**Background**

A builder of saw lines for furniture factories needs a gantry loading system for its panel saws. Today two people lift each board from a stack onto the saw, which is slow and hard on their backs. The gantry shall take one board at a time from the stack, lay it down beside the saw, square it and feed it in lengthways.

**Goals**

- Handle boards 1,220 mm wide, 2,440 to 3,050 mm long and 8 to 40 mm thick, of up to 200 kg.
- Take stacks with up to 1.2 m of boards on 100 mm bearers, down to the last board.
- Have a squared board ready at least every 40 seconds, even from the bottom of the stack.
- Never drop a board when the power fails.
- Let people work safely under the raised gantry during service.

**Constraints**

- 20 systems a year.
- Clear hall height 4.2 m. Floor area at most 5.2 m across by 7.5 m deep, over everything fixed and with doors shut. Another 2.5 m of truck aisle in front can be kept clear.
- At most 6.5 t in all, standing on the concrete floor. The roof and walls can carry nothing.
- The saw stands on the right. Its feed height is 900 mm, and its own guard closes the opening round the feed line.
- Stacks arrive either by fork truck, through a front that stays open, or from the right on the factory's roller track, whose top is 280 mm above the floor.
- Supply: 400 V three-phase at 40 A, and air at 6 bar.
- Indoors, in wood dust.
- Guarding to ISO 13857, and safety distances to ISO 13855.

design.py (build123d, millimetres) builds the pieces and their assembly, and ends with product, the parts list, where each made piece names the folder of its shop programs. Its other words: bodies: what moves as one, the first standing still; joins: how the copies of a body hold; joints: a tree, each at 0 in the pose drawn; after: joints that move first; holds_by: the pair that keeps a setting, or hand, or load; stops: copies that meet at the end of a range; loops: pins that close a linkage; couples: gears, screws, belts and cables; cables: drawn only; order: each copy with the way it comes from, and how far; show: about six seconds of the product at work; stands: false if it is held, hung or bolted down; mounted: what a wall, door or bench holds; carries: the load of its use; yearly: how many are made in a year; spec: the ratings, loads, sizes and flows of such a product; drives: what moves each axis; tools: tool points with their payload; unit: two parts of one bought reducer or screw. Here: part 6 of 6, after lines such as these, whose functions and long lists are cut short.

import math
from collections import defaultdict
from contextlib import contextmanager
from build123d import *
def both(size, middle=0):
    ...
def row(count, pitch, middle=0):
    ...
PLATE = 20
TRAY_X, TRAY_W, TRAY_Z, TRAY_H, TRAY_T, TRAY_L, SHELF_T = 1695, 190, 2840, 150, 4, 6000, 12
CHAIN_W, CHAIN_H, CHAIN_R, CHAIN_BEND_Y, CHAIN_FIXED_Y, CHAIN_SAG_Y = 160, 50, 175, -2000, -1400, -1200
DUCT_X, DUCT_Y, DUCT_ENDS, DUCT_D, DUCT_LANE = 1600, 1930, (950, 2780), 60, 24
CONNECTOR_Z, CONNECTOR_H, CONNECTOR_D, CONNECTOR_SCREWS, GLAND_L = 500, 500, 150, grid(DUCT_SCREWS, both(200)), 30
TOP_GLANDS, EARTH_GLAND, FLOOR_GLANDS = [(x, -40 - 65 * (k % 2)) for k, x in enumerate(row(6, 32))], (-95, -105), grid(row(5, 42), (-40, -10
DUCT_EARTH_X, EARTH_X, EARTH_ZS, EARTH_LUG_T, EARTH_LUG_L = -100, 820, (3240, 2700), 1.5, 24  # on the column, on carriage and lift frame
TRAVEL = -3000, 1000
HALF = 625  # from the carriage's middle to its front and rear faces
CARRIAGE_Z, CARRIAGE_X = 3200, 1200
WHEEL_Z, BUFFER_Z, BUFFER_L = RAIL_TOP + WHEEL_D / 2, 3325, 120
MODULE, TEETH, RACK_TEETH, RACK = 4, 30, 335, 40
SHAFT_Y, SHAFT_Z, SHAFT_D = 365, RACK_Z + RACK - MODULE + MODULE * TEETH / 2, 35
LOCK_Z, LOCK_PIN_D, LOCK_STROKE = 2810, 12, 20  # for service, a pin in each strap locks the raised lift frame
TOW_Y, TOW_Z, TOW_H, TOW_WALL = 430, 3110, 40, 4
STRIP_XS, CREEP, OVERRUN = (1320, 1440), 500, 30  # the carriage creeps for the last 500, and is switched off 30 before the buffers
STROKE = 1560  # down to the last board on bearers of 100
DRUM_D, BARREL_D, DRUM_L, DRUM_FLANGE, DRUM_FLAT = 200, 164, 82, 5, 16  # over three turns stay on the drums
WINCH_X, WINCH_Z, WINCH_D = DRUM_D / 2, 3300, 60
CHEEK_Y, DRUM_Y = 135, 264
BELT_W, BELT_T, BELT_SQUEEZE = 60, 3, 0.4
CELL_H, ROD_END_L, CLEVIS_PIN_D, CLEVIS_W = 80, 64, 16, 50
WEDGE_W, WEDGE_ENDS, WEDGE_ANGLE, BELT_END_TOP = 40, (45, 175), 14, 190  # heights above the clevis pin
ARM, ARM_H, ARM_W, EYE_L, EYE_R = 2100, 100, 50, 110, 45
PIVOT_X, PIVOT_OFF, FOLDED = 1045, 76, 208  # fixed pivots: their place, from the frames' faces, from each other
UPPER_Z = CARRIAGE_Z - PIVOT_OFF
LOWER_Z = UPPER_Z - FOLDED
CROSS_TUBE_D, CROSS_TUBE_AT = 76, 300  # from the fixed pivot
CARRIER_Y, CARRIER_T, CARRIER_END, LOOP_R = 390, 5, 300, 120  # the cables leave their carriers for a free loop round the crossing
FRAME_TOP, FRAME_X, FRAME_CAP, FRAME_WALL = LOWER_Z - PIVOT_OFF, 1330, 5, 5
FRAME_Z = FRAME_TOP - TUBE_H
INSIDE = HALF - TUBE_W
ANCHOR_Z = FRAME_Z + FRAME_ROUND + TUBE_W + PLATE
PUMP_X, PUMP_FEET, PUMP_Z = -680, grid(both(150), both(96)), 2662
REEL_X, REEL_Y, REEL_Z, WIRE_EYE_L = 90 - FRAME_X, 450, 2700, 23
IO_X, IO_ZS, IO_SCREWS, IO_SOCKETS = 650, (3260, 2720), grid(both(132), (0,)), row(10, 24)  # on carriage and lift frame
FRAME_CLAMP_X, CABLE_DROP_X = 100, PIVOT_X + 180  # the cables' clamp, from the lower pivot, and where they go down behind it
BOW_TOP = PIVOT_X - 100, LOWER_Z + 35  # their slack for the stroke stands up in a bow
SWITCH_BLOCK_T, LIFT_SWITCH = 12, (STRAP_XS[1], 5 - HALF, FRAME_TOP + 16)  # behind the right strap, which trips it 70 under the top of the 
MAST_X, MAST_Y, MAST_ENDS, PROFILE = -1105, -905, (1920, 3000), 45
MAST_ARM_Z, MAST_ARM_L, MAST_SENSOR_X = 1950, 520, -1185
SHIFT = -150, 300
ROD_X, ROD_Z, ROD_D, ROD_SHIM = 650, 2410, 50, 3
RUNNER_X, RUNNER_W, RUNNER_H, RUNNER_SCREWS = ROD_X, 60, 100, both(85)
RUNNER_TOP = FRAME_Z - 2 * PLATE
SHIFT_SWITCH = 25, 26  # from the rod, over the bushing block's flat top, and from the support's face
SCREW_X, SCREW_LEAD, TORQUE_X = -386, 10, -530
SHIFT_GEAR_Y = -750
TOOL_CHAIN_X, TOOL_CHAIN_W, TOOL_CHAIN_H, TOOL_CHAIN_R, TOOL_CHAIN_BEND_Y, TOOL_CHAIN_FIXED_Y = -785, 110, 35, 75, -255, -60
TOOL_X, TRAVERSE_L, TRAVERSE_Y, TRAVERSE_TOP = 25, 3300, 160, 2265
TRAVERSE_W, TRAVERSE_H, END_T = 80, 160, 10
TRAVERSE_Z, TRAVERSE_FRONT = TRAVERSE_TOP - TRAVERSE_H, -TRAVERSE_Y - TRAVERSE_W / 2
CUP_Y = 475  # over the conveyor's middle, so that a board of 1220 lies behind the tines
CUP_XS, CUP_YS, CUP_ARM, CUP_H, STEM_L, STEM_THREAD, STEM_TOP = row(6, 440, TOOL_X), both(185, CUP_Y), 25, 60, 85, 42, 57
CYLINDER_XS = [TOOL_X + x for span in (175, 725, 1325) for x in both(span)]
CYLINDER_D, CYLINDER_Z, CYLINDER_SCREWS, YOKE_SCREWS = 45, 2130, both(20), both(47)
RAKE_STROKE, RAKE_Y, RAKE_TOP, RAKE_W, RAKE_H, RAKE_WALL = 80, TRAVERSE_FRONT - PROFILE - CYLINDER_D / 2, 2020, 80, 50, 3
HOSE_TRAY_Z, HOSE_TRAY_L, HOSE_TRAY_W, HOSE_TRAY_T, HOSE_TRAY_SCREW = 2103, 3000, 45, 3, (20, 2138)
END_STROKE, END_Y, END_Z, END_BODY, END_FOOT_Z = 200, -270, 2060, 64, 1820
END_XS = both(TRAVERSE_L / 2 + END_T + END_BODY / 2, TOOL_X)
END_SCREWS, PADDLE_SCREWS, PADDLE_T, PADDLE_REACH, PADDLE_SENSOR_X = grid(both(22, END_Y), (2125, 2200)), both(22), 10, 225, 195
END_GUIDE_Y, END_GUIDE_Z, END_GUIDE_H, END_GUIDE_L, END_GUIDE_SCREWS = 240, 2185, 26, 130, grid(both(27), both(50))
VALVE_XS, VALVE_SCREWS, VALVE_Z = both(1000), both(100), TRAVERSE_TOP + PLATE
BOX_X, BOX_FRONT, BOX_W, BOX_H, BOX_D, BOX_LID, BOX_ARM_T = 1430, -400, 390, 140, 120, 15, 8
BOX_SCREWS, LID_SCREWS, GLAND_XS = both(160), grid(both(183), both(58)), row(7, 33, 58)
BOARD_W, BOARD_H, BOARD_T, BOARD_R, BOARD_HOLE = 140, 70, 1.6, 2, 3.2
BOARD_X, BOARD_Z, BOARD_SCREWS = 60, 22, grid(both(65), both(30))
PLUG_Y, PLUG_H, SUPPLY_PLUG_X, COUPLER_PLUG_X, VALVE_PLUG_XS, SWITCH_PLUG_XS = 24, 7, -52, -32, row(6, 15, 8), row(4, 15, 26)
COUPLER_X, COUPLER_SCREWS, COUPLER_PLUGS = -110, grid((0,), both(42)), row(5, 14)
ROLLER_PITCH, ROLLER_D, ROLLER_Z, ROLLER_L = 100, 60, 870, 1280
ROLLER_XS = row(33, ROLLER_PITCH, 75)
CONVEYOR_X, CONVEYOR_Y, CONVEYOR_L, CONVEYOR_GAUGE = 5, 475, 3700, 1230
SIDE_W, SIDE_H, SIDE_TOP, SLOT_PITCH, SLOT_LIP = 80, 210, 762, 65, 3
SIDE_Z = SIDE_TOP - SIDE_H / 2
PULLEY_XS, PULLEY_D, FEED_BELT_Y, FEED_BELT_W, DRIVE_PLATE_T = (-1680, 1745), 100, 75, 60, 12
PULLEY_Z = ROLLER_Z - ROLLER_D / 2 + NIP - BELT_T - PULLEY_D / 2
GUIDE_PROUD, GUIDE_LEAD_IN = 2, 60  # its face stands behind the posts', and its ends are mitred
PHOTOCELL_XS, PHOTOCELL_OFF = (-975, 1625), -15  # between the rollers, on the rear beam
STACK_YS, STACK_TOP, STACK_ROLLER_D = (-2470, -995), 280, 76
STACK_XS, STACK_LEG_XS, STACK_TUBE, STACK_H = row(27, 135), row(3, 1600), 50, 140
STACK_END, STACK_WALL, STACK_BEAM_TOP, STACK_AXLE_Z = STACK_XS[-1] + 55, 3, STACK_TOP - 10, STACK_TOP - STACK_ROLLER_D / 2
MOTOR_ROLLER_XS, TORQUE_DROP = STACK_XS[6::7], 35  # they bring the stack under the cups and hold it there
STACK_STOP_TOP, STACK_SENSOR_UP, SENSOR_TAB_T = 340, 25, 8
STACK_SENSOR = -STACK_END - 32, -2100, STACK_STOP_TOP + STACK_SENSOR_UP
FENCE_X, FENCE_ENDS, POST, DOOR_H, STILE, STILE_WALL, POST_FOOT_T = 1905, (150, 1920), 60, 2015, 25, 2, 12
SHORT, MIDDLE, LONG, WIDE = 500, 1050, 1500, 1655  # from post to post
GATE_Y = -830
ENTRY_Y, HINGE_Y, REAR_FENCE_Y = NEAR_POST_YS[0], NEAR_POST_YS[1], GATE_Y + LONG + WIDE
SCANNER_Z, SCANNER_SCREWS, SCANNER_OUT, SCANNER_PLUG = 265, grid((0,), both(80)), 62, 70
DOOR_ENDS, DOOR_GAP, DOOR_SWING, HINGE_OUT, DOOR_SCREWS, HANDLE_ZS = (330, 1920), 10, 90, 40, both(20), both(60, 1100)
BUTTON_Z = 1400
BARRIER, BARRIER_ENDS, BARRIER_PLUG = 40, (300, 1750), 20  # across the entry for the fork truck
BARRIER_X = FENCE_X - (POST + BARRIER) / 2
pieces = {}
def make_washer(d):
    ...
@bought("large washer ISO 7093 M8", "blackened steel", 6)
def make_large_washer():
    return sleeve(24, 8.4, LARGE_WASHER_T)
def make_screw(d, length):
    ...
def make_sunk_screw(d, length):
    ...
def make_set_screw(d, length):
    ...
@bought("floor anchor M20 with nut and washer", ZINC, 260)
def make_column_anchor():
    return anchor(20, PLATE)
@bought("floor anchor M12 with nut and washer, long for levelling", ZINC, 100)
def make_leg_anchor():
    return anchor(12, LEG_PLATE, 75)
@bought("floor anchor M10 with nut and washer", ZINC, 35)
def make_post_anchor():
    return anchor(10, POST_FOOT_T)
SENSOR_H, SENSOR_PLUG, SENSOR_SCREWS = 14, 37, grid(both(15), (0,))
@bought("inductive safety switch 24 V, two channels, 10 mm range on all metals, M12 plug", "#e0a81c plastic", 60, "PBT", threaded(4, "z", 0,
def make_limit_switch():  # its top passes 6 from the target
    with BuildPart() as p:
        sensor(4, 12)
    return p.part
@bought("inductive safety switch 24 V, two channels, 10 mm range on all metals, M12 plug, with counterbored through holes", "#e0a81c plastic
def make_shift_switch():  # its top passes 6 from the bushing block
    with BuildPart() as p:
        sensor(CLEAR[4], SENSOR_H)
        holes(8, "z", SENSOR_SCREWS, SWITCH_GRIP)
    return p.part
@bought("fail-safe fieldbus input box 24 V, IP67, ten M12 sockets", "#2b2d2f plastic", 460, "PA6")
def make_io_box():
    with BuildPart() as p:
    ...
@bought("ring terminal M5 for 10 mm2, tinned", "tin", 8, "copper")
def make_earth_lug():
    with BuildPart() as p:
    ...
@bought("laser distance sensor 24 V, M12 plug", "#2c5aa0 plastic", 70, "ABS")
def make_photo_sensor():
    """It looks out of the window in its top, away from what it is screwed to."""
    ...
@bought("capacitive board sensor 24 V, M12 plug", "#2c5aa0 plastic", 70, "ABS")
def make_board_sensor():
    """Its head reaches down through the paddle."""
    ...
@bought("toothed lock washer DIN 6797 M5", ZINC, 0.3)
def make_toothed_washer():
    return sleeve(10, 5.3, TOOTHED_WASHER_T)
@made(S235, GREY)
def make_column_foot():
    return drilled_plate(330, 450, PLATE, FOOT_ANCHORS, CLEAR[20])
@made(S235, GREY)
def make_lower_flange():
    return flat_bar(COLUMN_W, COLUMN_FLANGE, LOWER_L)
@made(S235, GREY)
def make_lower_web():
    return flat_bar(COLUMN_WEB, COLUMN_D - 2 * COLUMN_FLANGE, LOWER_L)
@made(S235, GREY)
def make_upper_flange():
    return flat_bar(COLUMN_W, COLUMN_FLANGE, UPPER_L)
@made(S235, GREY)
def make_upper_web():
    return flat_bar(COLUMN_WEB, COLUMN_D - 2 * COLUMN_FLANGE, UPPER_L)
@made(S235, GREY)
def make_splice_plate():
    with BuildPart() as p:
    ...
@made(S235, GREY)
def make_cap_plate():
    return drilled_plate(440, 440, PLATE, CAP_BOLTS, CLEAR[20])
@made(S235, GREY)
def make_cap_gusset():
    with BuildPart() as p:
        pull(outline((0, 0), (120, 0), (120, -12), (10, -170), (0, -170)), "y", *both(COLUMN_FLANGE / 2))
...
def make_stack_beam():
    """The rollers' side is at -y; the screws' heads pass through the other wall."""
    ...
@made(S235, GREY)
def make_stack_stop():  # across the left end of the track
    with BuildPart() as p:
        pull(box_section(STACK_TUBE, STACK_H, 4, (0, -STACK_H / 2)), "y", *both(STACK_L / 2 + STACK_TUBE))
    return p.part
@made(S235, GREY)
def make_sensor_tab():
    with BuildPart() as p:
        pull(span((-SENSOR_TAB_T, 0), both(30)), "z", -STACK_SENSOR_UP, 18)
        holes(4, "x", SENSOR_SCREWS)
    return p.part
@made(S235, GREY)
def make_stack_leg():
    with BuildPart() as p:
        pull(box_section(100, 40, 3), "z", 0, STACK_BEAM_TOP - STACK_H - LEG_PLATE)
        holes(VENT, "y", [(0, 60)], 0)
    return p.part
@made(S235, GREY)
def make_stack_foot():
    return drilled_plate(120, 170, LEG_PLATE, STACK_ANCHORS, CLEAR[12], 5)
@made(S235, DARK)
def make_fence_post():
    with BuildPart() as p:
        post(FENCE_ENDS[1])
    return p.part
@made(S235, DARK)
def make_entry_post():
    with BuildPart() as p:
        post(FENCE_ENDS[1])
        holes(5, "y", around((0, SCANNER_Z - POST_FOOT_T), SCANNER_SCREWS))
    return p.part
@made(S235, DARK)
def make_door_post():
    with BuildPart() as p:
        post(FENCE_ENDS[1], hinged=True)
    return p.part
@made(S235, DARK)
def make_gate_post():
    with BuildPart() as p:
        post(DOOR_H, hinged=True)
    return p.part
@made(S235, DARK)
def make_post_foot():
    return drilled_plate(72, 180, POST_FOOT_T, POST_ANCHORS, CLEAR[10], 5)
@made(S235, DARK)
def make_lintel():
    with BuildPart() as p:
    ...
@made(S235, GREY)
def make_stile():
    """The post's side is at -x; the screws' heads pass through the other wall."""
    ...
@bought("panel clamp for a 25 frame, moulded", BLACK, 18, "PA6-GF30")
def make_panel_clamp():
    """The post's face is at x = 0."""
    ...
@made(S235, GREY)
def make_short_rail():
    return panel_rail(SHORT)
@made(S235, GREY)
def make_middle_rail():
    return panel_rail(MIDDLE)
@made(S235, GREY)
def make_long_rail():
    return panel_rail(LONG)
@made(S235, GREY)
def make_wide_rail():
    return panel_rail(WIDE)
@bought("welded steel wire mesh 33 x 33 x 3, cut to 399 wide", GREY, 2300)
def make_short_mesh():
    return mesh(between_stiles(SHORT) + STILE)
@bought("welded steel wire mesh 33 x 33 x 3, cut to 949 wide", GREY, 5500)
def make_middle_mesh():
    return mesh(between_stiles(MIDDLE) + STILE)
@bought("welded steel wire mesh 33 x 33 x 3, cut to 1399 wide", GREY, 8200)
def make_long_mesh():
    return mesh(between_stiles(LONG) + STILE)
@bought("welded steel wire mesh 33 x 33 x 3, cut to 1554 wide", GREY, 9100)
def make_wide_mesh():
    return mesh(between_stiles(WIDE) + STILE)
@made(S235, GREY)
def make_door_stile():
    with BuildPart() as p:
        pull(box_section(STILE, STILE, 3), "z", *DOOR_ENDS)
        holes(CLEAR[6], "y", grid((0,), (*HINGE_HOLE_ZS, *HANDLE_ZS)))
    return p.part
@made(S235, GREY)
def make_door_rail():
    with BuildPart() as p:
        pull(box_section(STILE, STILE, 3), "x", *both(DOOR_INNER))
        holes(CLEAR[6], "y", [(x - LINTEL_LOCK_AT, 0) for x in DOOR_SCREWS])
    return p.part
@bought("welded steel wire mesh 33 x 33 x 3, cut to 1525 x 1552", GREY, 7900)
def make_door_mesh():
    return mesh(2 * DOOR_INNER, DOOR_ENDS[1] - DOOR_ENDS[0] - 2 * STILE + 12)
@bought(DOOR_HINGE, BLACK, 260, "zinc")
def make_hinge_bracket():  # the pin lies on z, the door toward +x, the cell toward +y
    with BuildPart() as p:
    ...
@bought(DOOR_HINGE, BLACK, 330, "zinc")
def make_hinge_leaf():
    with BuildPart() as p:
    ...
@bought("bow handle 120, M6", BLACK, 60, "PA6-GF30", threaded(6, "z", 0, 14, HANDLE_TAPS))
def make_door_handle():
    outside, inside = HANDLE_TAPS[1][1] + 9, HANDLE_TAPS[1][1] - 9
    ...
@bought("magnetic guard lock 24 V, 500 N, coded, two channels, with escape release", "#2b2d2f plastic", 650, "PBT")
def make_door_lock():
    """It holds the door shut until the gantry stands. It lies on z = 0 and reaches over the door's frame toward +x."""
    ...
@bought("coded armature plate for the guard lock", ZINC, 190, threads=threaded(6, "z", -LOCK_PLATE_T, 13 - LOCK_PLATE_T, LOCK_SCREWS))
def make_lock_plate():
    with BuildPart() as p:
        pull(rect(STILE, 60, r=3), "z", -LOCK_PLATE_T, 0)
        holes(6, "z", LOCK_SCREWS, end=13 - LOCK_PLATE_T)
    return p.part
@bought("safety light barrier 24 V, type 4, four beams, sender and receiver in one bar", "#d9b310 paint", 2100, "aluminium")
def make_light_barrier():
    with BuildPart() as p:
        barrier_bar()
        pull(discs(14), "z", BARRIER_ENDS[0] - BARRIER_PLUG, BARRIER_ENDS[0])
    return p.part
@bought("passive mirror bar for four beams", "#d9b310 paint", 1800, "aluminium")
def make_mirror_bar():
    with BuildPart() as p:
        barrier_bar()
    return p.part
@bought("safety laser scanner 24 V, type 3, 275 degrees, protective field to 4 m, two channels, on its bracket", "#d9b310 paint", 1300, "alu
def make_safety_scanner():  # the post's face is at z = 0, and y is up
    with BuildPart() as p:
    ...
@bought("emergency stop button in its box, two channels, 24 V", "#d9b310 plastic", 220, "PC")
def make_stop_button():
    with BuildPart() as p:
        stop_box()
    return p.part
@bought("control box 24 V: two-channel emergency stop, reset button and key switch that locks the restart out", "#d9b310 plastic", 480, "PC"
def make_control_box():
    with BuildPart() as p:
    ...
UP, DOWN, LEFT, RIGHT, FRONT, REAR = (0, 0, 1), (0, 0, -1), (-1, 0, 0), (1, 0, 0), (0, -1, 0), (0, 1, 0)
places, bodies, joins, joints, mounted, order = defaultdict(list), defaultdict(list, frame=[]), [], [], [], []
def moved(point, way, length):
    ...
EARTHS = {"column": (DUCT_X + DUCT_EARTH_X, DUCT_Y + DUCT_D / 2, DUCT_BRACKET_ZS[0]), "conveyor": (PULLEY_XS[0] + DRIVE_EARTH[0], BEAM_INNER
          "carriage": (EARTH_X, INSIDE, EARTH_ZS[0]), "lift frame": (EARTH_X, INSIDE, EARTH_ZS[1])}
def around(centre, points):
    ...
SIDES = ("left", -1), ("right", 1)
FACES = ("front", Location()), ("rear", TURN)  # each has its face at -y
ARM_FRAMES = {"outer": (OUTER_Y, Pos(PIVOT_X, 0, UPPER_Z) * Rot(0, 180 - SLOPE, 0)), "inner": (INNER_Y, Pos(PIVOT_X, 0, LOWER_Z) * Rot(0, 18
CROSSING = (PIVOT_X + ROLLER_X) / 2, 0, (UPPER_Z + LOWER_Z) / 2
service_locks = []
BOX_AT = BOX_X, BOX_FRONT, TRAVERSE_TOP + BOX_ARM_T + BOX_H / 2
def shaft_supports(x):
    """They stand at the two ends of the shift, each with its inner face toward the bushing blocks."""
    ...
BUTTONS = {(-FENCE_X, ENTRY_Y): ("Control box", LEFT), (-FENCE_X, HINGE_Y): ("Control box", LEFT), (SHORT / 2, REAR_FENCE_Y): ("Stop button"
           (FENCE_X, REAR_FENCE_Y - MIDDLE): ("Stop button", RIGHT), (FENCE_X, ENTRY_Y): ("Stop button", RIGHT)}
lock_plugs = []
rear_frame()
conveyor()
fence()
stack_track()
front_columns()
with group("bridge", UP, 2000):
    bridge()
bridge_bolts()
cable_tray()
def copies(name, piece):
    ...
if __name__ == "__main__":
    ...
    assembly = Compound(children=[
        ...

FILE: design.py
        *copies("Screw M6x20", make_screw(6, 20)),  # Screw M6x20
        *copies("Screw M6x25", make_screw(6, 25)),  # Screw M6x25
        *copies("Screw M6x30", make_screw(6, 30)),  # Screw M6x30
        *copies("Screw M6x35", make_screw(6, 35)),  # Screw M6x35
        *copies("Screw M6x55", make_screw(6, 55)),  # Screw M6x55
        *copies("Screw M6x100", make_screw(6, 100)),  # Screw M6x100
        *copies("Screw M8x16", make_screw(8, 16)),  # Screw M8x16
        *copies("Screw M8x20", make_screw(8, 20)),  # Screw M8x20
        *copies("Screw M8x25", make_screw(8, 25)),  # Screw M8x25
        *copies("Screw M8x30", make_screw(8, 30)),  # Screw M8x30
        *copies("Screw M8x35", make_screw(8, 35)),  # Screw M8x35
        *copies("Screw M8x55", make_screw(8, 55)),  # Screw M8x55
        *copies("Screw M8x110", make_screw(8, 110)),  # Screw M8x110
        *copies("Screw M10x20", make_screw(10, 20)),  # Screw M10x20
        *copies("Screw M10x25", make_screw(10, 25)),  # Screw M10x25
        *copies("Screw M10x30", make_screw(10, 30)),  # Screw M10x30
        *copies("Screw M10x35", make_screw(10, 35)),  # Screw M10x35
        *copies("Screw M10x40", make_screw(10, 40)),  # Screw M10x40
        *copies("Screw M10x70", make_screw(10, 70)),  # Screw M10x70
        *copies("Screw M12x35", make_screw(12, 35)),  # Screw M12x35
        *copies("Screw M12x50", make_screw(12, 50)),  # Screw M12x50
        *copies("Screw M16x40", make_screw(16, 40)),  # Screw M16x40
        *copies("Set screw M8x12", make_set_screw(8, 12)),  # Set screw M8x12
        *copies("Set screw M8x40", make_set_screw(8, 40)),  # Set screw M8x40
        *copies("Sunk screw M6x16", make_sunk_screw(6, 16)),  # Sunk screw M6x16
        *copies("Sunk screw M6x20", make_sunk_screw(6, 20)),  # Sunk screw M6x20
        *copies("Sunk screw M8x25", make_sunk_screw(8, 25)),  # Sunk screw M8x25
        *copies("Sunk screw M10x25", make_sunk_screw(10, 25)),  # Sunk screw M10x25
        *copies("Sunk screw M10x30", make_sunk_screw(10, 30)),  # Sunk screw M10x30
        *copies("Washer M5", make_washer(5)),  # Washer M5
        *copies("Washer M6", make_washer(6)),  # Washer M6
        *copies("Washer M10", make_washer(10)),  # Washer M10
        *copies("Washer M12", make_washer(12)),  # Washer M12
        *copies("Washer M16", make_washer(16)),  # Washer M16
    ])


# ---------------------------------------------------------------- Cables and hoses
# The cabinet, which is left out, holds isolator, fuses, inverters, starters and safety controller. It takes 400 V three-phase, 40 A,
# and feeds each motor by a cable and a plug of its own on the marshalling box at the right rear column.
# Each inverter has a breaker, a braking resistor, safe torque off and a brake output; the pump has a motor-protecting starter.
#   Travel motor 6.5 A (13 A peak): hybrid cable 4 x 2.5 with brake and encoder pairs, by duct, tray and energy chain.
#   Lift motor 15 A (30 A peak): hybrid cable 4 x 6 with brake and encoder pairs, the same way.
#   Shift motor 1.1 A: 4 x 1.5 with brake pair, and pump 3.4 A: 4 x 1.5; both go on down the scissor arms.
#     While the rake squares a board, the shift's inverter limits it to 1.5 kN.
#   Conveyor motor 1.9 A: 4 x 1.5, along the rear conveyor beam.
#   Three motor rollers of 0.4 A on one inverter: 4 x 0.75 with brake pair each, the same way and on along the floor.
#   Earth: 10 mm2 from the box to studs on column, conveyor, carriage and lift frame.
# 24 V, fused at 6 A, with the fail-safe fieldbus in one cable from box to box:
#   input box on the carriage: the travel's creep switch and final switch, the lift's geared final switch;
#   input box on the lift frame: the lift's creep switch, the shift's two limit switches and its encoder, two load cells, draw-wire height sensor, stack sensor on the mast;
#   terminal box on the traverse: coupler and interface board, which drives three air valves and three vacuum valves (0.1 A each),
#   and takes the vacuum switch, the pressure switch and the cylinders' reed switches; the sensors on left paddle and middle cup arm go to the coupler.
#.
# Safety circuit, 24 V, two channels, in two lines along the fence: five stop buttons, two door locks (0.3 A each), two laser scanners (0.3 A each) and the light barrier.
#   Any of them, or a final switch, stops the drives within 0.6 s, closes the brakes and removes the torque; the vacuum stays on.
#   It stands while anyone is in a scanner's field. After any other stop it starts again only from a control box outside the fence, and not while its key is out.
# Air, 6 bar: one hose to the valve terminal, and on to the blow-off.
# Vacuum, 50 kPa: pump, filter with check valve, reservoir beam of 35 litres, valve block, one hose to each cup. The twelve cups hold 6.5 kN.

ORANGE, SIGNAL, BUS, AIR, TUBING, RUBBER = "#e07b1a plastic", "#2b2b2b plastic", "#3b3d4a plastic", "#2d5fa8 plastic", "#b9bec2 plastic", "black rubber"
EARTH, SAFETY = "green-yellow plastic", "#55585b plastic"
UNDER_FRAME, VALVE_PORT_Z = FRAME_Z - 18, VALVE_Z + 30
cables = []


def on(body, *points):
    return [(body, Vector(point), None) for point in points]


def cable(d, finish, *runs, bend=0):
    """Straight from corner to corner, and round each with a radius of some four diameters. A point of a loop has its own direction."""
    corners, through = [corner for run in runs for corner in run], []
    for k, (body, point, way) in enumerate(corners):
        legs = [(1, way)] if way else [(sign, corners[k + sign][1] - point) for sign in (-1, 1) if 0 <= k + sign < len(corners)]
        back = min(bend or 4 * d, *[0.48 * leg.length for _, leg in legs]) * (len(legs) - 1)
        through += [[body, [round(v, 1) for v in point + leg.normalized() * back], [round(sign * v, 3) + 0.0 for v in leg.normalized()]] for sign, leg in legs]
    cables.append({"d": d, "finish": finish, "through": through})


def arc(body, centre, radius, *angles):
    """Points of a loop about the y axis of the place centre, in the sense of the angles."""
    sense, places = math.copysign(90, angles[-1] - angles[0]), [centre * Rot(0, -angle, 0) * Pos(radius, 0, 0) for angle in angles]
    return [(body, at.position, (at * Rot(0, -sense, 0) * Pos(1, 0, 0)).position - at.position) for at in places]


def box_gland(point, way):
    """From a gland of the marshalling box straight out."""
    x, y = around((DUCT_X, DUCT_Y + DUCT_D / 2), [point])[0]
    return on("frame", *[moved((x, y, CONNECTOR_Z), way, CONNECTOR_H / 2 + GLAND_L + out) for out in (0, 60)])


def up_the_duct(lane):
    """Up the duct, along the tray, through the chain and behind the tow arm; lane counts from the middle."""
    x, duct, bend, behind = TRAY_X + 20 * lane, DUCT_X + DUCT_LANE * lane, CHAIN_R * math.tan(math.radians(22.5)), TOW_Y + 170 + 20 * lane
    rise, top = TRAY_X + 10 * lane, CHAIN_LOW + 2 * CHAIN_R
    return (on("frame", (duct, DUCT_Y, DUCT_ENDS[0] - 30), (duct, DUCT_Y, DUCT_ENDS[1] + 25), (rise, DUCT_Y - 130, DUCT_ENDS[1] + 25), (rise, DUCT_Y - 260, CHAIN_LOW),
               (x, DUCT_Y - 500, CHAIN_LOW), (x, CHAIN_BEND_Y - bend, CHAIN_LOW), (x, CHAIN_BEND_Y - CHAIN_R, CHAIN_LOW + CHAIN_R - bend),
               (x, CHAIN_BEND_Y - CHAIN_R, CHAIN_LOW + CHAIN_R + bend), (x, CHAIN_BEND_Y - bend, top), (x, CHAIN_BEND_Y + 130, top), (x, CHAIN_SAG_Y - 130, CHAIN_HIGH))
            + on("carriage", (x, behind, CHAIN_HIGH), (CARRIAGE_X + 100, behind, CHAIN_HIGH), (CARRIAGE_X - 40, TOW_Y + 66 + 9 * lane, UPPER_Z + 8 * lane)))


def to_carriage(k):
    return box_gland(TOP_GLANDS[k], UP) + up_the_duct(row(len(TOP_GLANDS), 1)[k])


def down_the_scissor(lane):
    """Through the clamps on the outer arms' carrier, round the crossing in a free loop, back through the clamps under the inner arms' carrier,
    and in a slack bow past the lower pivot into the clamp on the lift frame."""
    y, off, end = CARRIER_Y + 13 * lane, CROSS_TUBE_D / 2 + CARRIER_T + 7, ARM / 2 - CARRIER_END + 45
    along = lambda name, side, *places: on(f"{name} arms", *[(ARM_FRAMES[name][1] * Pos(at, y, side * off)).position for at in places])
    loop = lambda name, *angles: arc(f"{name} arms", ARM_FRAMES[name][1] * Pos(ARM / 2, y, 0), LOOP_R, *angles)
    bow = [("inner arms", Vector(BOW_TOP[0], y, BOW_TOP[1]), Vector(RIGHT)), ("lift frame", Vector(PIVOT_X + FRAME_CLAMP_X - 10, y, FRAME_TOP + 7), Vector(RIGHT))]
    return (along("outer", -1, CROSS_TUBE_AT - 100, end) + loop("outer", -105, -66) + loop("inner", 66, 105) + along("inner", 1, end, CROSS_TUBE_AT - 90)
            + bow + on("lift frame", (CABLE_DROP_X, y, FRAME_TOP + 7)))


def through_tool_chain(x, back):
    """Down from the lift frame at y = back, and through the chain onto the tool plate."""
    bend = Pos(x, TOOL_CHAIN_BEND_Y, TOOL_CHAIN_LOW + TOOL_CHAIN_R) * Rot(0, 0, 90)
    return on("lift frame", (x, back, UNDER_FRAME), (x, back, TOOL_CHAIN_HIGH)) + arc("lift frame", bend, TOOL_CHAIN_R, *range(90, 271, 45))


def socket(box, k, out=60):
    """From a socket of an input box straight out."""
    x, face = IO_X + IO_SOCKETS[k], INSIDE - 38
    return on(("carriage", "lift frame")[box], (x, face, IO_ZS[box]), (x, face - out, IO_ZS[box]))


def in_box(*points):
    return on("tool", *[Vector(BOX_AT) + Vector(point) for point in points])


def board_plug(x, side):
    """From a plug in the board's upper or lower row toward the lid."""
    return in_box(*[(BOARD_X + x, y, BOARD_Z + side * PLUG_Y) for y in (BOX_BACK - BOX_BOSS - BOARD_T - PLUG_H, BOX_D / 2)])


def coupler_plug(k):
    return in_box(*[(COUPLER_X + x, BOX_D / 2, COUPLER_PLUGS[k]) for x in (62, 88)])


def gland(k, out):
    x, z = GLANDS[k]
    return in_box((x, BOX_D / 2, z), (x, BOX_D + out, z))


def along_conveyor(k, to_x):
    """From a gland under the marshalling box over the floor, and along the inside of the rear conveyor beam."""
    start, x, inside, z = box_gland(FLOOR_GLANDS[k], DOWN), DUCT_X + 20 + 14 * k, BEAM_INNER + CONVEYOR_GAUGE - SIDE_W - 6, SIDE_Z - 90 + 12 * k
    return start + on("frame", (x, DUCT_Y - 190, 40), (x, DUCT_Y - 290, 6), (x, inside, 6), (x, inside, z), (to_x, inside, z))


def lifting_belts():
    for y in [y for drum in both(DRUM_Y) for y in row(10, BELT_W / 10, drum)]:
        cable(6, RUBBER, on("carriage", (0, y, WINCH_Z)), on("lift frame", (0, y, CLEVIS_Z + BELT_END_TOP)))
    wire = -CARRIAGE_X + PLATE / 2, REEL_Y
    cable(1.5, "stainless steel", on("lift frame", (*wire, REEL_Z + 68)), on("carriage", (*wire, CARRIAGE_Z - WIRE_EYE_L)))


def supply_cables():
    beam, foot, under = INSIDE - 8, CABLE_DROP_X, UNDER_FRAME
    cable(18, ORANGE, to_carriage(0), on("carriage", (PIVOT_X + 60, TOW_Y + 35, UPPER_Z), (PIVOT_X - 20, 300, 3170), (PIVOT_X - 20, 15, 3170), (WINCH_X + 450, 15, 3170)))
    cable(14, ORANGE, to_carriage(5), on("carriage", (PIVOT_X + 115, beam, 3345), (-800, beam, 3345), (-800, SHAFT_Y - 250, SHAFT_Z + 34), (255 - SIDE_INNER, SHAFT_Y - 250, SHAFT_Z + 34)))
    cable(11, SIGNAL, to_carriage(4), down_the_scissor(1.5), on("lift frame", (foot, CARRIER_Y + 20, IO_ZS[1] + 12), (PIVOT_X - 160, CARRIER_Y + 20, IO_ZS[1] + 12)),
          on("lift frame", (PIVOT_X - 260, beam, 2790), (PUMP_X + 200, beam, 2790), (PUMP_X + 200, 95, 2790), (PUMP_X + 140, 95, 2790)))
    plug = lambda up, out: on("lift frame", (out, -HALF + 60, under), (out, -HALF - 60, ROD_Z + up), (out, SHIFT_GEAR_Y - 85, ROD_Z + up), (SCREW_X + 275, SHIFT_GEAR_Y - 85, ROD_Z + up))
    cable(10, ORANGE, to_carriage(1), down_the_scissor(-1.5), on("lift frame", (foot, CARRIER_Y - 20, under), (100, CARRIER_Y - 20, under)), plug(35, 100))
    cable(7, "#d8dcc8 plastic", socket(1, 2), on("lift frame", (IO_X - 100, CARRIER_Y + 25, under), (60, CARRIER_Y + 25, under)), plug(95, 60))
    x, y, behind = TOOL_CHAIN_X - 5, CARRIER_Y - 7, TRAVERSE_Y + 105
    cable(12, AIR, to_carriage(2), down_the_scissor(-0.5), on("lift frame", (foot, y, under)), through_tool_chain(x, y),
          on("tool", (x, behind, TOOL_CHAIN_LOW), (x, behind, VALVE_PORT_Z - 20), (820, behind, VALVE_PORT_Z - 20), (820, -15 - TRAVERSE_Y, VALVE_PORT_Z), (VALVE_XS[1] - 98, -15 - TRAVERSE_Y, VALVE_PORT_Z)))
    cable(10, BUS, to_carriage(3), on("carriage", (PIVOT_X - 60, TOW_Y + 10, 3185), (IO_X + 150, CARRIER_Y, 3185)), socket(0, 9)[::-1])
    cable(10, BUS, socket(0, 8), on("carriage", (IO_X + 84, CARRIER_Y - 50, 3190), (PIVOT_X - 40, CARRIER_Y - 70, 3190), (PIVOT_X - 40, CARRIER_Y + 7, UPPER_Z + 45)),
          down_the_scissor(0.5), on("lift frame", (foot, CARRIER_Y + 7, IO_ZS[1])), socket(1, 9)[::-1])
    x, y, behind, z = TOOL_CHAIN_X - 27, CARRIER_Y + 10, TRAVERSE_Y + 118, BOX_AT[2] + GLANDS[0][1]
    cable(10, BUS, socket(1, 8), on("lift frame", (IO_X + IO_SOCKETS[8], y, under)), through_tool_chain(x, y),
          on("tool", (x, behind, TOOL_CHAIN_LOW), (x, behind, z), (BOX_X + GLAND_XS[0], behind, z)), gland(0, 80)[::-1], coupler_plug(1)[::-1])

def earth_wires():
    def lug(name, body=None):
        x, y, z = EARTHS[name]
        return on(body or name, (x, y - 4.5, z - EARTH_LUG_L), (x, y - 4.5, z - EARTH_LUG_L - 50))

    (x, _, _), (motor, _, under), column = EARTHS["column"], EARTHS["conveyor"], lug("column", "frame")
    cable(5, EARTH, box_gland(EARTH_GLAND, UP), column[::-1])
    cable(5, EARTH, along_conveyor(0, motor), on("frame", (motor, CONVEYOR_Y + 400, under - 110), (motor, BEAM_INNER + 30, under - 110)), lug("conveyor", "frame")[::-1])
    cable(5, EARTH, column, on("frame", (x, DUCT_Y, DUCT_ENDS[0] - 30)), up_the_duct(-3), on("carriage", (PIVOT_X - 80, TOW_Y + 10, 3166)), lug("carriage")[::-1])
    cable(5, EARTH, lug("carriage"), on("carriage", (PIVOT_X - 60, CARRIER_Y + 30, 3175)), down_the_scissor(2.3), on("lift frame", (CABLE_DROP_X, CARRIER_Y + 30, FRAME_Z - 14)), lug("lift frame")[::-1])


def sensor_cables():
    switch = TOW_Z + TOW_H + SENSOR_H / 2
    for k, x, y in zip((5, 4), STRIP_XS, (TOW_Y - 40, TOW_Y - 48)):
        cable(5, SIGNAL, socket(0, k), on("carriage", (IO_X + IO_SOCKETS[k], y, 3194), (CARRIAGE_X - 100, y, 3194), (CARRIAGE_X - 40, y, switch),
                                          (x + 70, y, switch), (x + 70, TOW_Y, switch), (x + SENSOR_PLUG, TOW_Y, switch)))
    x, y, past = WINCH_X - 145, CHEEK_Y - 120, DRUM_Y + 75
    cable(5, SIGNAL, socket(0, 0), on("carriage", (IO_X + IO_SOCKETS[0], past, 3194), (x, past, 3194), (x, y, 3194), (x, y, WINCH_Z - 58)))
    (x, y, z), member = moved(LIFT_SWITCH, FRONT, SENSOR_H / 2), PIVOT_X - 129
    cable(5, SIGNAL, socket(1, 7, 160), on("lift frame", (member, INSIDE - 198, FRAME_TOP - 80), (member, 15 - INSIDE, FRAME_TOP - 80), (member, 15 - INSIDE, z), (member, y, z), (x + SENSOR_PLUG, y, z)))
    for k, at in zip((6, 5), shaft_supports(ROD_X)):
        plug, out = [(at * Pos(SHIFT_SWITCH[0], SHIFT_SWITCH[1] + SENSOR_PLUG + more, -SENSOR_H / 2)).position for more in (0, 25)]
        beside = (at * Pos(RUNNER_W / 2 + 16, 0, 0)).position.X
        cable(5, SIGNAL, socket(1, k), on("lift frame", (beside, INSIDE - 98, RUNNER_TOP - 20), (beside, out.Y, RUNNER_TOP - 60), out, plug))
    cell, beam = ANCHOR_Z + CELL_H / 2, INSIDE - 4
    for k, y in zip((4, 3), both(DRUM_Y)):
        cable(5, SIGNAL, socket(1, k, 160), on("lift frame", (100 + 10 * k, INSIDE - 198, cell), (100 + 10 * k, y, cell), (28, y, cell)))
    cable(5, SIGNAL, socket(1, 1), on("lift frame", (IO_X - 200, beam, 2770), (REEL_X + 250, beam, 2770), (REEL_X + 250, REEL_Y - 110, REEL_Z), (REEL_X + 80, REEL_Y - 110, REEL_Z), (REEL_X + 80, REEL_Y - 60, REEL_Z)))
    mast, arm, under = MAST_Y + PROFILE / 2 + 3, MAST_ARM_Z - PROFILE / 2 - SENSOR_H / 2, FRAME_Z - 4
    cable(5, SIGNAL, socket(1, 0, 40), on("lift frame", (IO_X - 200, INSIDE - 40, under), (MAST_X + 40, INSIDE - 40, under), (MAST_X + 40, -HALF - 60, under), (MAST_X + 16, mast, under - 130),
                                          (MAST_X + 16, mast, arm - 14), (MAST_X - 5, MAST_Y, arm - 8), (MAST_SENSOR_X + SENSOR_PLUG, MAST_Y, arm)))
    top, valves = TRAVERSE_TOP + 4, VALVE_PORT_Z
    cable(4, SIGNAL, coupler_plug(2), board_plug(SUPPLY_PLUG_X, -1)[::-1])
    cable(6, SIGNAL, coupler_plug(3), board_plug(COUPLER_PLUG_X, 1)[::-1])
    cable(7, SIGNAL, board_plug(VALVE_PLUG_XS[1], -1), gland(1, 110), on("tool", (VALVE_XS[1] + 160, 15 - TRAVERSE_Y, valves), (VALVE_XS[1] + 98, 15 - TRAVERSE_Y, valves)))
    cable(7, SIGNAL, board_plug(VALVE_PLUG_XS[4], -1), gland(2, 200), on("tool", (VALVE_XS[1] + 200, TRAVERSE_Y - 20, valves + 20), (VALVE_XS[1] + 103, TRAVERSE_Y - 20, valves + 20)))
    cable(5, SIGNAL, board_plug(SWITCH_PLUG_XS[2], 1), gland(3, 60), on("tool", (BOX_X + 65, TRAVERSE_FRONT - 25, top), (CYLINDER_XS[-1] + 60, TRAVERSE_FRONT - 25, top), (CYLINDER_XS[-1] + 20, RAKE_Y, top - 2)))
    cable(5, SIGNAL, board_plug(SWITCH_PLUG_XS[3], 1), gland(4, 60), on("tool", (END_XS[1], END_Y + 70, valves), (END_XS[1], END_Y + END_BODY / 2 - 4, valves)))
    reed = lambda x, side: on("tool", (x, END_Y + END_BODY / 2 - 4, valves + 15), (x, END_Y + 52, valves + 15), (x - side * 70, END_Y + 38, top + 9))
    cable(5, SIGNAL, reed(END_XS[0], -1), reed(END_XS[1], 1)[::-1])
    x, behind, z, outlet = CUP_XS[3], TRAVERSE_Y + TRAVERSE_W / 2 + 4, TRAVERSE_Z - CUP_ARM - SENSOR_H / 2, BOX_X + GLAND_XS[6]
    cable(5, SIGNAL, coupler_plug(4), gland(6, behind - BOX_FRONT - BOX_D),
          on("tool", (outlet, behind, TRAVERSE_Z + 30), (x + 26, behind, TRAVERSE_Z + 30), (x + 26, CUP_Y - 130, z), (x, CUP_Y - 80, z), (x, CUP_Y - SENSOR_PLUG, z)))


def hoses():
    inlet, x, back = PUMP_Z + 150, TOOL_CHAIN_X + 28, TRAVERSE_Y + 170
    cable(25, RUBBER, on("lift frame", (PUMP_X - 120, 110, inlet), (PUMP_X - 120, 290, inlet)), through_tool_chain(x, 290)[1:],
          on("tool", (x, back, TOOL_CHAIN_LOW), (x - 120, back + 110, TOOL_CHAIN_LOW), (VALVE_XS[0], back + 50, VALVE_Z + 120), (VALVE_XS[0], TRAVERSE_Y + 85, VALVE_Z + 120)))
    stem = TRAVERSE_Z - CUP_ARM + STEM_TOP
    for y, up, level in zip(CUP_YS, (26, 54), (TRAVERSE_TOP - 75, TRAVERSE_TOP - 55)):
        for k, (x, port) in enumerate(zip(CUP_XS, row(len(CUP_XS), 24, VALVE_XS[1] + (up - 40) / 3))):
            lane = TRAVERSE_Y + 52 + 8 * k
            cable(8, SIGNAL, on("tool", (port, TRAVERSE_Y + 30, VALVE_Z + up), (port, lane, VALVE_Z + up), (port, lane, level), (x, lane, level), (x, y, level), (x, y, stem)))
    face, valve, floor = RAKE_Y - CYLINDER_D / 2, (-TRAVERSE_Y - 30, VALVE_Z + 60), HOSE_TRAY_Z + HOSE_TRAY_T + 4
    for x, port, out in ((-12, CYLINDER_Z + 30, 22), (12, CYLINDER_Z + 95, 36)):
        cable(8, AIR, on("tool", (VALVE_XS[1] + x, *valve), (VALVE_XS[1] + x, face - 35, valve[1]), (VALVE_XS[1] + x, face - 35, port), (CYLINDER_XS[3] + 90, RAKE_Y, port), (CYLINDER_XS[3] + 35, RAKE_Y, port)))
        for a, b in zip(sorted(CYLINDER_XS), sorted(CYLINDER_XS)[1:]):
            cable(8, TUBING, on("tool", (a + 15, face, port), (a + 15, face - out, port), (a + 25, face - out, floor), (b - 25, face - out, floor), (b - 15, face - out, port), (b - 15, face, port)))
    for side, x in zip((-1, 1), END_XS):
        for off, port in ((-8, END_Z + 30), (8, END_Z + 320)):
            lane, out = TRAVERSE_FRONT - 14 + off / 2, VALVE_XS[1] + side * 45 + off
            cable(6, SIGNAL, on("tool", (out, *valve), (out, lane - 20, valve[1]), (out + side * 60, lane, TRAVERSE_TOP + 13), (x - side * 90, lane, TRAVERSE_TOP + 13),
                                (x - side * 60, END_Y + 75, TRAVERSE_TOP + 25), (x + side * 16, END_Y + 75, TRAVERSE_TOP + 25), (x + side * 16, END_Y + 75, port), (x + side * 16, END_Y + END_BODY / 2, port)))
    blow, y = VALVE_XS[1] - 140, (15 - TRAVERSE_Y, TRAVERSE_Y - 20)
    cable(8, AIR, on("tool", (VALVE_XS[1] - 98, y[0], VALVE_PORT_Z), (blow, y[0], VALVE_PORT_Z), (blow, y[1], VALVE_PORT_Z + 20), (VALVE_XS[1] - 103, y[1], VALVE_PORT_Z + 20)))


def board_sensor_cable():
    """It reaches the left paddle through a loop of conduit, and runs along its bar to the tongue."""
    x, outside, low, lane, plug = END_XS[0] - END_BODY / 2, END_XS[0] - 112, END_FOOT_Z + SENSOR_H / 2, END_Y + 45, END_XS[0] + PADDLE_SENSOR_X - SENSOR_PLUG
    loop = on("tool", (x - 25, END_Y, END_Z + 60), (x - 25, END_Y, 2325), (outside, END_Y, 2325)) + on("left end stop", (outside, END_Y, low + 1))
    cable(16, RUBBER, on("tool", (x, END_Y, END_Z + 20), (x - 25, END_Y, END_Z + 20)), loop[1:], on("left end stop", (x + 2, END_Y, low + 1)))
    cable(5, SIGNAL, coupler_plug(0), gland(5, lane - BOX_FRONT - BOX_D),
          on("tool", (BOX_X + 80, lane, TRAVERSE_TOP + 20), (x + 50, lane, TRAVERSE_TOP + 20), (x - 12, lane, TRAVERSE_TOP + 20), (x - 12, lane, END_Z + 36), (x - 12, END_Y, END_Z + 36)), loop,
          on("left end stop", (x - 12, END_Y, low), (x - 12, lane, low), (x + 55, lane, low - 4), (x + 55, END_GUIDE_Y - 45, low - 4), (x + 100, END_GUIDE_Y, low), (plug, END_GUIDE_Y, low)), bend=64)


def floor_cables():
    motor, inside = (PULLEY_XS[0], FEED_GEAR_Y + 180), BEAM_INNER + CONVEYOR_GAUGE - SIDE_W - 6
    cable(11, SIGNAL, along_conveyor(1, motor[0] + 60), on("frame", (motor[0], motor[1] + 90, PULLEY_Z - 170), (*motor, PULLEY_Z - 170)))
    for k, x in zip((6, 7), PHOTOCELL_XS):
        plug, z = CONVEYOR_Y + CONVEYOR_GAUGE / 2 + PHOTOCELL_OFF - SENSOR_PLUG, SIDE_TOP + SENSOR_H / 2
        cable(5, SIGNAL, along_conveyor(k, x), on("frame", (x, plug - 30, z), (x, plug, z)))

    def to_stack(k):
        x = -FENCE_X + 100 + 12 * (5 - k)
        return along_conveyor(k, x) + on("frame", (x, inside, 5), (x, STACK_YS[1] + 95 + 12 * (5 - k), 5))

    for k, x in zip((4, 3, 2), MOTOR_ROLLER_XS):
        way, y, outlet = to_stack(k), STACK_YS[1] - STACK_TUBE / 2 - 9, STACK_AXLE_Z - 75
        cable(8, SIGNAL, way, on("frame", (x - 100, way[-1][1].Y, 5), (x - 100, y, 5), (x - 100, y, outlet - 50), (x, y, outlet - 50), (x, y, outlet)))
    (x, y, z), end = moved(STACK_SENSOR, RIGHT, SENSOR_H / 2), STACK_YS[1] + 45
    cable(5, SIGNAL, to_stack(5), on("frame", (x, end, 5), (x, end, STACK_STOP_TOP + 3), (x, y + 150, STACK_STOP_TOP + 3), (x, y + 80, z), (x, y + SENSOR_PLUG, z)))


def safety_cables():
    """From device to device, outside the fence and under its panels; across the openings they lie on the floor."""
    out, low = POST / 2 + 16, FENCE_ENDS[0] - 10
    left, right, back = -FENCE_X - out, FENCE_X + out, REAR_FENCE_Y + out
    entry, door, rear, saw, far_entry = BUTTONS

    def down(post, off):
        x, y, _ = moved((*post, 0), BUTTONS[post][1], out)
        x, y = (x, y + off) if BUTTONS[post][1][0] else (x + off, y)
        return on("frame", (x, y, BUTTON_Z - 35), (x, y, low))

    def across(x, start, end):
        return on("frame", (x, start - 60, low), (x, start - 100, 4), (x, end + 150, 4), (x, end + 110, low))

    start = box_gland(FLOOR_GLANDS[8], DOWN)
    cable(7, SAFETY, start, on("frame", (start[0][1].X, back, low)), down(rear, 12)[::-1])
    cable(7, SAFETY, down(rear, -12), on("frame", (left, back, low)), across(left, GATE_Y, HINGE_Y), down(door, 12)[::-1])
    cable(7, SAFETY, down(door, -12), down(entry, 12)[::-1])
    cable(6, SAFETY, down(entry, 0), on("frame", (left, ENTRY_Y - out, low - 10), (-BARRIER_X, ENTRY_Y - out, low), (-BARRIER_X, ENTRY_Y, low), (-BARRIER_X, ENTRY_Y, BARRIER_ENDS[0] - BARRIER_PLUG)))
    x, y, z = lock_plugs[0]
    cable(6, SAFETY, on("frame", (left, HINGE_Y, BUTTON_Z + 145), (left, HINGE_Y, DOOR_H + 10), (-FENCE_X, HINGE_Y + 100, DOOR_H), (-FENCE_X, y - 100, DOOR_H), (x, y, z + 45), (x, y, z)))
    start = box_gland(FLOOR_GLANDS[9], DOWN)
    cable(7, SAFETY, start, on("frame", (right, start[0][1].Y, low)), down(saw, 14)[::-1])
    cable(7, SAFETY, down(saw, -14), across(right, saw[1], GATE_Y + SHORT + 60), across(right, GATE_Y, HINGE_Y), down(far_entry, 12)[::-1])
    for post, side in ((entry, left), (far_entry, right)):
        y = ENTRY_Y - POST / 2 - SCANNER_OUT
        cable(7, SAFETY, down(post, -12), on("frame", (side, y, low), (post[0], y, low), (post[0], y, SCANNER_Z - SCANNER_PLUG)))
    x, y, z = lock_plugs[1]
    cable(6, SAFETY, down(saw, 0), across(right + 8, saw[1], GATE_Y + SHORT + 60), on("frame", (right + 8, y + 35, low), (x, y + 35, low), (x, y + 35, z), (x, y, z)))


lifting_belts()
supply_cables()
earth_wires()
sensor_cables()
board_sensor_cable()
hoses()
floor_cables()
safety_cables()


# ---------------------------------------------------------------- The product

def slide(name, on, at, axis, limits, moves=None):
    return {"name": name, "type": "slide", "on": on, "moves": moves or name, "at": at, "axis": axis, "range": limits}


def drive(joint, unit, rated, peak, speed, **more):
    return {"joint": joint, "by": unit, "rated": rated, "peak": peak, "speed": speed, **more}


def rolling(joint, wheel, track):
    return {"follows": joint, "drive": "travel", "between": [wheel, track], "friction": True}


def paddles(height):
    return {f"{name} end stop": height for name, _ in SIDES}


WINCH_RATIO = math.pi * DRUM_D / 360  # mm of belt a degree
PINION_RATIO = 360 / (math.pi * MODULE * TEETH)  # degrees a mm
CUP_Z = TRAVERSE_Z - CUP_ARM - STEM_L - CUP_H
OVER_STACK = sum(STACK_YS) / 2 - CUP_Y
PANEL_W, PANEL_T, PAYLOAD_KG = 1220, 19, 200
ON_ROLLERS = CUP_Z - ROLLER_Z - ROLLER_D / 2 - PANEL_T
SQUARING = CONVEYOR_Y + (CONVEYOR_GAUGE + SIDE_W) / 2 + GUIDE_PROUD - PANEL_W - (RAKE_Y - RAKE_W / 2)  # the shift at which the comb holds a board against the guide rail
STACK_DRIVES = [f"stack roller {STACK_XS.index(x) + 1}" for x in MOTOR_ROLLER_XS]
CUPS = [f"Suction cup-{k + 1}" for k in range(len(CUP_XS) * len(CUP_YS))]

product = {
    "name": "Panel saw gantry with scissor lift",
    "yearly": 20,

    "pieces": {name: entry for name, entry in pieces.items() if places[name]},
    "bodies": bodies,
    "joins": joins,
    "joints": [
        slide("travel", "frame", [0, 0, WHEEL_Z], REAR, TRAVEL, "carriage"),  # in front of the stack it runs only with the lift raised
        {"name": "winch", "type": "hinge", "on": "carriage", "moves": "winch", "at": [WINCH_X, 0, WINCH_Z], "axis": FRONT, "range": [0, STROKE / WINCH_RATIO], "after": {"travel": OVER_STACK, **paddles(END_STROKE)}},
        {"name": "lift", "type": "cord", "on": "carriage", "moves": "lift frame", "at": [0, 0, WINCH_Z], "axis": DOWN, "range": [0, STROKE]},  # two belts, one to each side of this point
        {"name": "outer arms", "type": "hinge", "on": "carriage", "moves": "outer arms", "at": [PIVOT_X, 0, UPPER_Z], "axis": REAR},
        {"name": "inner arms", "type": "hinge", "on": "lift frame", "moves": "inner arms", "at": [PIVOT_X, 0, LOWER_Z], "axis": REAR},
        {"name": "travel shaft", "type": "hinge", "on": "carriage", "moves": "travel shaft", "at": [0, SHAFT_Y, SHAFT_Z], "axis": RIGHT},
        slide("shift", "lift frame", [0, 0, ROD_Z], REAR, SHIFT, "tool"),
        {"name": "shift screw", "type": "hinge", "on": "lift frame", "moves": "shift screw", "at": [SCREW_X, 0, ROD_Z], "axis": REAR},
        slide("rake", "tool", [TOOL_X, RAKE_Y, CYLINDER_Z], UP, [0, RAKE_STROKE]),
        *[slide(f"{name} end stop", "tool", [x, END_Y, END_Z], UP, [0, END_STROKE]) for (name, _), x in zip(SIDES, END_XS)],
        *[{**slide(name, "carriage", at, axis, [0, LOCK_STROKE]), "holds_by": unit} for name, unit, at, axis in service_locks],
        *joints,
    ],
    "loops": [{"between": ["outer arms", "inner arms"], "at": CROSSING, "axis": REAR}],
    "stops": [
        {"joint": "travel", "at": TRAVEL[0], "between": ["Buffer-1", "End stop-1"]},
        {"joint": "travel", "at": TRAVEL[1], "between": ["Buffer-4", "End stop-2"]},
        {"joint": "shift", "at": SHIFT[0], "between": ["Bushing block-1", "Shaft support-1"]},
        {"joint": "shift", "at": SHIFT[1], "between": ["Bushing block-2", "Shaft support-2"]},
        *[{"joint": "rake", "at": at, "between": ["Rake piston-1", "Rake cylinder-1"]} for at in (0, RAKE_STROKE)],
        *[{"joint": f"{name} end stop", "at": at, "between": [f"End piston-{k + 1}", f"End cylinder-{k + 1}"]} for k, (name, _) in enumerate(SIDES) for at in (0, END_STROKE)],
        *[{"joint": name, "at": at, "between": unit} for name, unit, _, _ in service_locks for at in (0, LOCK_STROKE)],
        *[{"joint": f"{name} door", "at": 0, "between": [f"Lock plate-{k + 1}", f"Door lock-{k + 1}"]} for k, (name, _) in enumerate(SIDES)],
        *[{"joint": f"{name} door", "at": DOOR_SWING, "between": [f"Hinge leaf-{2 * k + 1}", f"Hinge bracket-{2 * k + 1}"]} for k, (name, _) in enumerate(SIDES)],
    ],
    "couples": [
        {"follows": "travel shaft", "drive": "travel", "ratio": -PINION_RATIO, "between": ["Pinion-1", "Rack-1"]},
        {"follows": "lift", "drive": "winch", "ratio": WINCH_RATIO, "drum": "Belt coil-1"},  # the coils shrink by 8% over the stroke
        {"follows": "shift screw", "drive": "shift", "ratio": -360 / SCREW_LEAD, "between": ["Ball screw-1", "Ball nut-1"], "unit": True},
        *[rolling(f"{face} {name} wheel", f"Wheel-{2 * k + n + 1}", f"Running rail-{k + 1}") for k, (name, _) in enumerate(SIDES) for n, (face, _) in enumerate(FACES)],
        {"follows": "idler", "drive": "conveyor", "between": ["Idler-1", "Drive pulley-1"], "belt": "Feed belt-1"},
        # The rollers lie on the belt's back, which turns them as a crossed belt would
        *[{"follows": f"roller {k + 1}", "drive": "conveyor", "between": [f"Feed roller-{k + 1}", "Drive pulley-1"], "belt": "Feed belt-1", "crossed": True} for k in range(len(ROLLER_XS))],
    ],
    "drives": [
        drive("travel", ["Travel gearmotor-1", "Travel output-1"], 2800, 4500, 1000, brake=True),
        drive("winch", ["Lift gearmotor-1", "Lift output-1"], 1400, 2100, 290, brake=True),
        drive("shift", ["Shift gearmotor-1", "Shift output-1"], 5000, 7500, 45, brake=True),
        drive("rake", ["Rake cylinder-1", "Rake piston-1"], 1400, 1400, 200),
        *[drive(f"{name} end stop", [f"End cylinder-{k + 1}", f"End piston-{k + 1}"], 340, 340, 300) for k, (name, _) in enumerate(SIDES)],
        drive("conveyor", ["Feed gearmotor-1", "Feed output-1"], 60, 90, 560),
        *[drive(name, [f"Motor axle-{k + 1}", f"Motor roller-{k + 1}"], 16, 24, 200, brake=True) for k, name in enumerate(STACK_DRIVES)],
    ],
    "tools": [{"on": "Reservoir beam-1", "at": [TOOL_X, CUP_Y, CUP_Z], "payload_kg": PAYLOAD_KG}],
    "carries": [{"on": [name.replace("Suction cup", "Cup stem") for name in CUPS], "newtons": 9.81 * PAYLOAD_KG}],
    "cables": cables,
    "order": order,
    "show": [
        {"move": {"travel": OVER_STACK, "rake": RAKE_STROKE, **paddles(END_STROKE), **dict.fromkeys(STACK_DRIVES, 180)}, "seconds": 1},
        {"move": {"winch": (STROKE - 150) / WINCH_RATIO}, "seconds": 0.8},
        {"move": paddles(CUP_Z - END_FOOT_Z + PADDLE_T), "seconds": 0.2},
        {"move": {"winch": 0, **paddles(END_STROKE)}, "seconds": 0.8},
        {"move": {"travel": 0}, "seconds": 0.9},
        {"move": {"winch": ON_ROLLERS / WINCH_RATIO}, "seconds": 0.7},
        {"move": {"winch": (ON_ROLLERS - 8) / WINCH_RATIO, "rake": 0}, "seconds": 0.3},
        {"move": {"shift": SQUARING}, "seconds": 0.5},
        {"move": {"shift": 0}, "seconds": 0.4},
        {"move": {"winch": 0, "conveyor": 540}, "seconds": 0.7},
        {"move": paddles(0), "seconds": 0.2},
    ],
    "stands": False,
    "mounted": mounted,
    "spec": {"size": [4660, 6790, 3700], "grams": 5700000, "volts": 400, "watts": 13400},  # the mass is an estimate: 4450 kg of gantry, and conveyor, stack track and fence
}
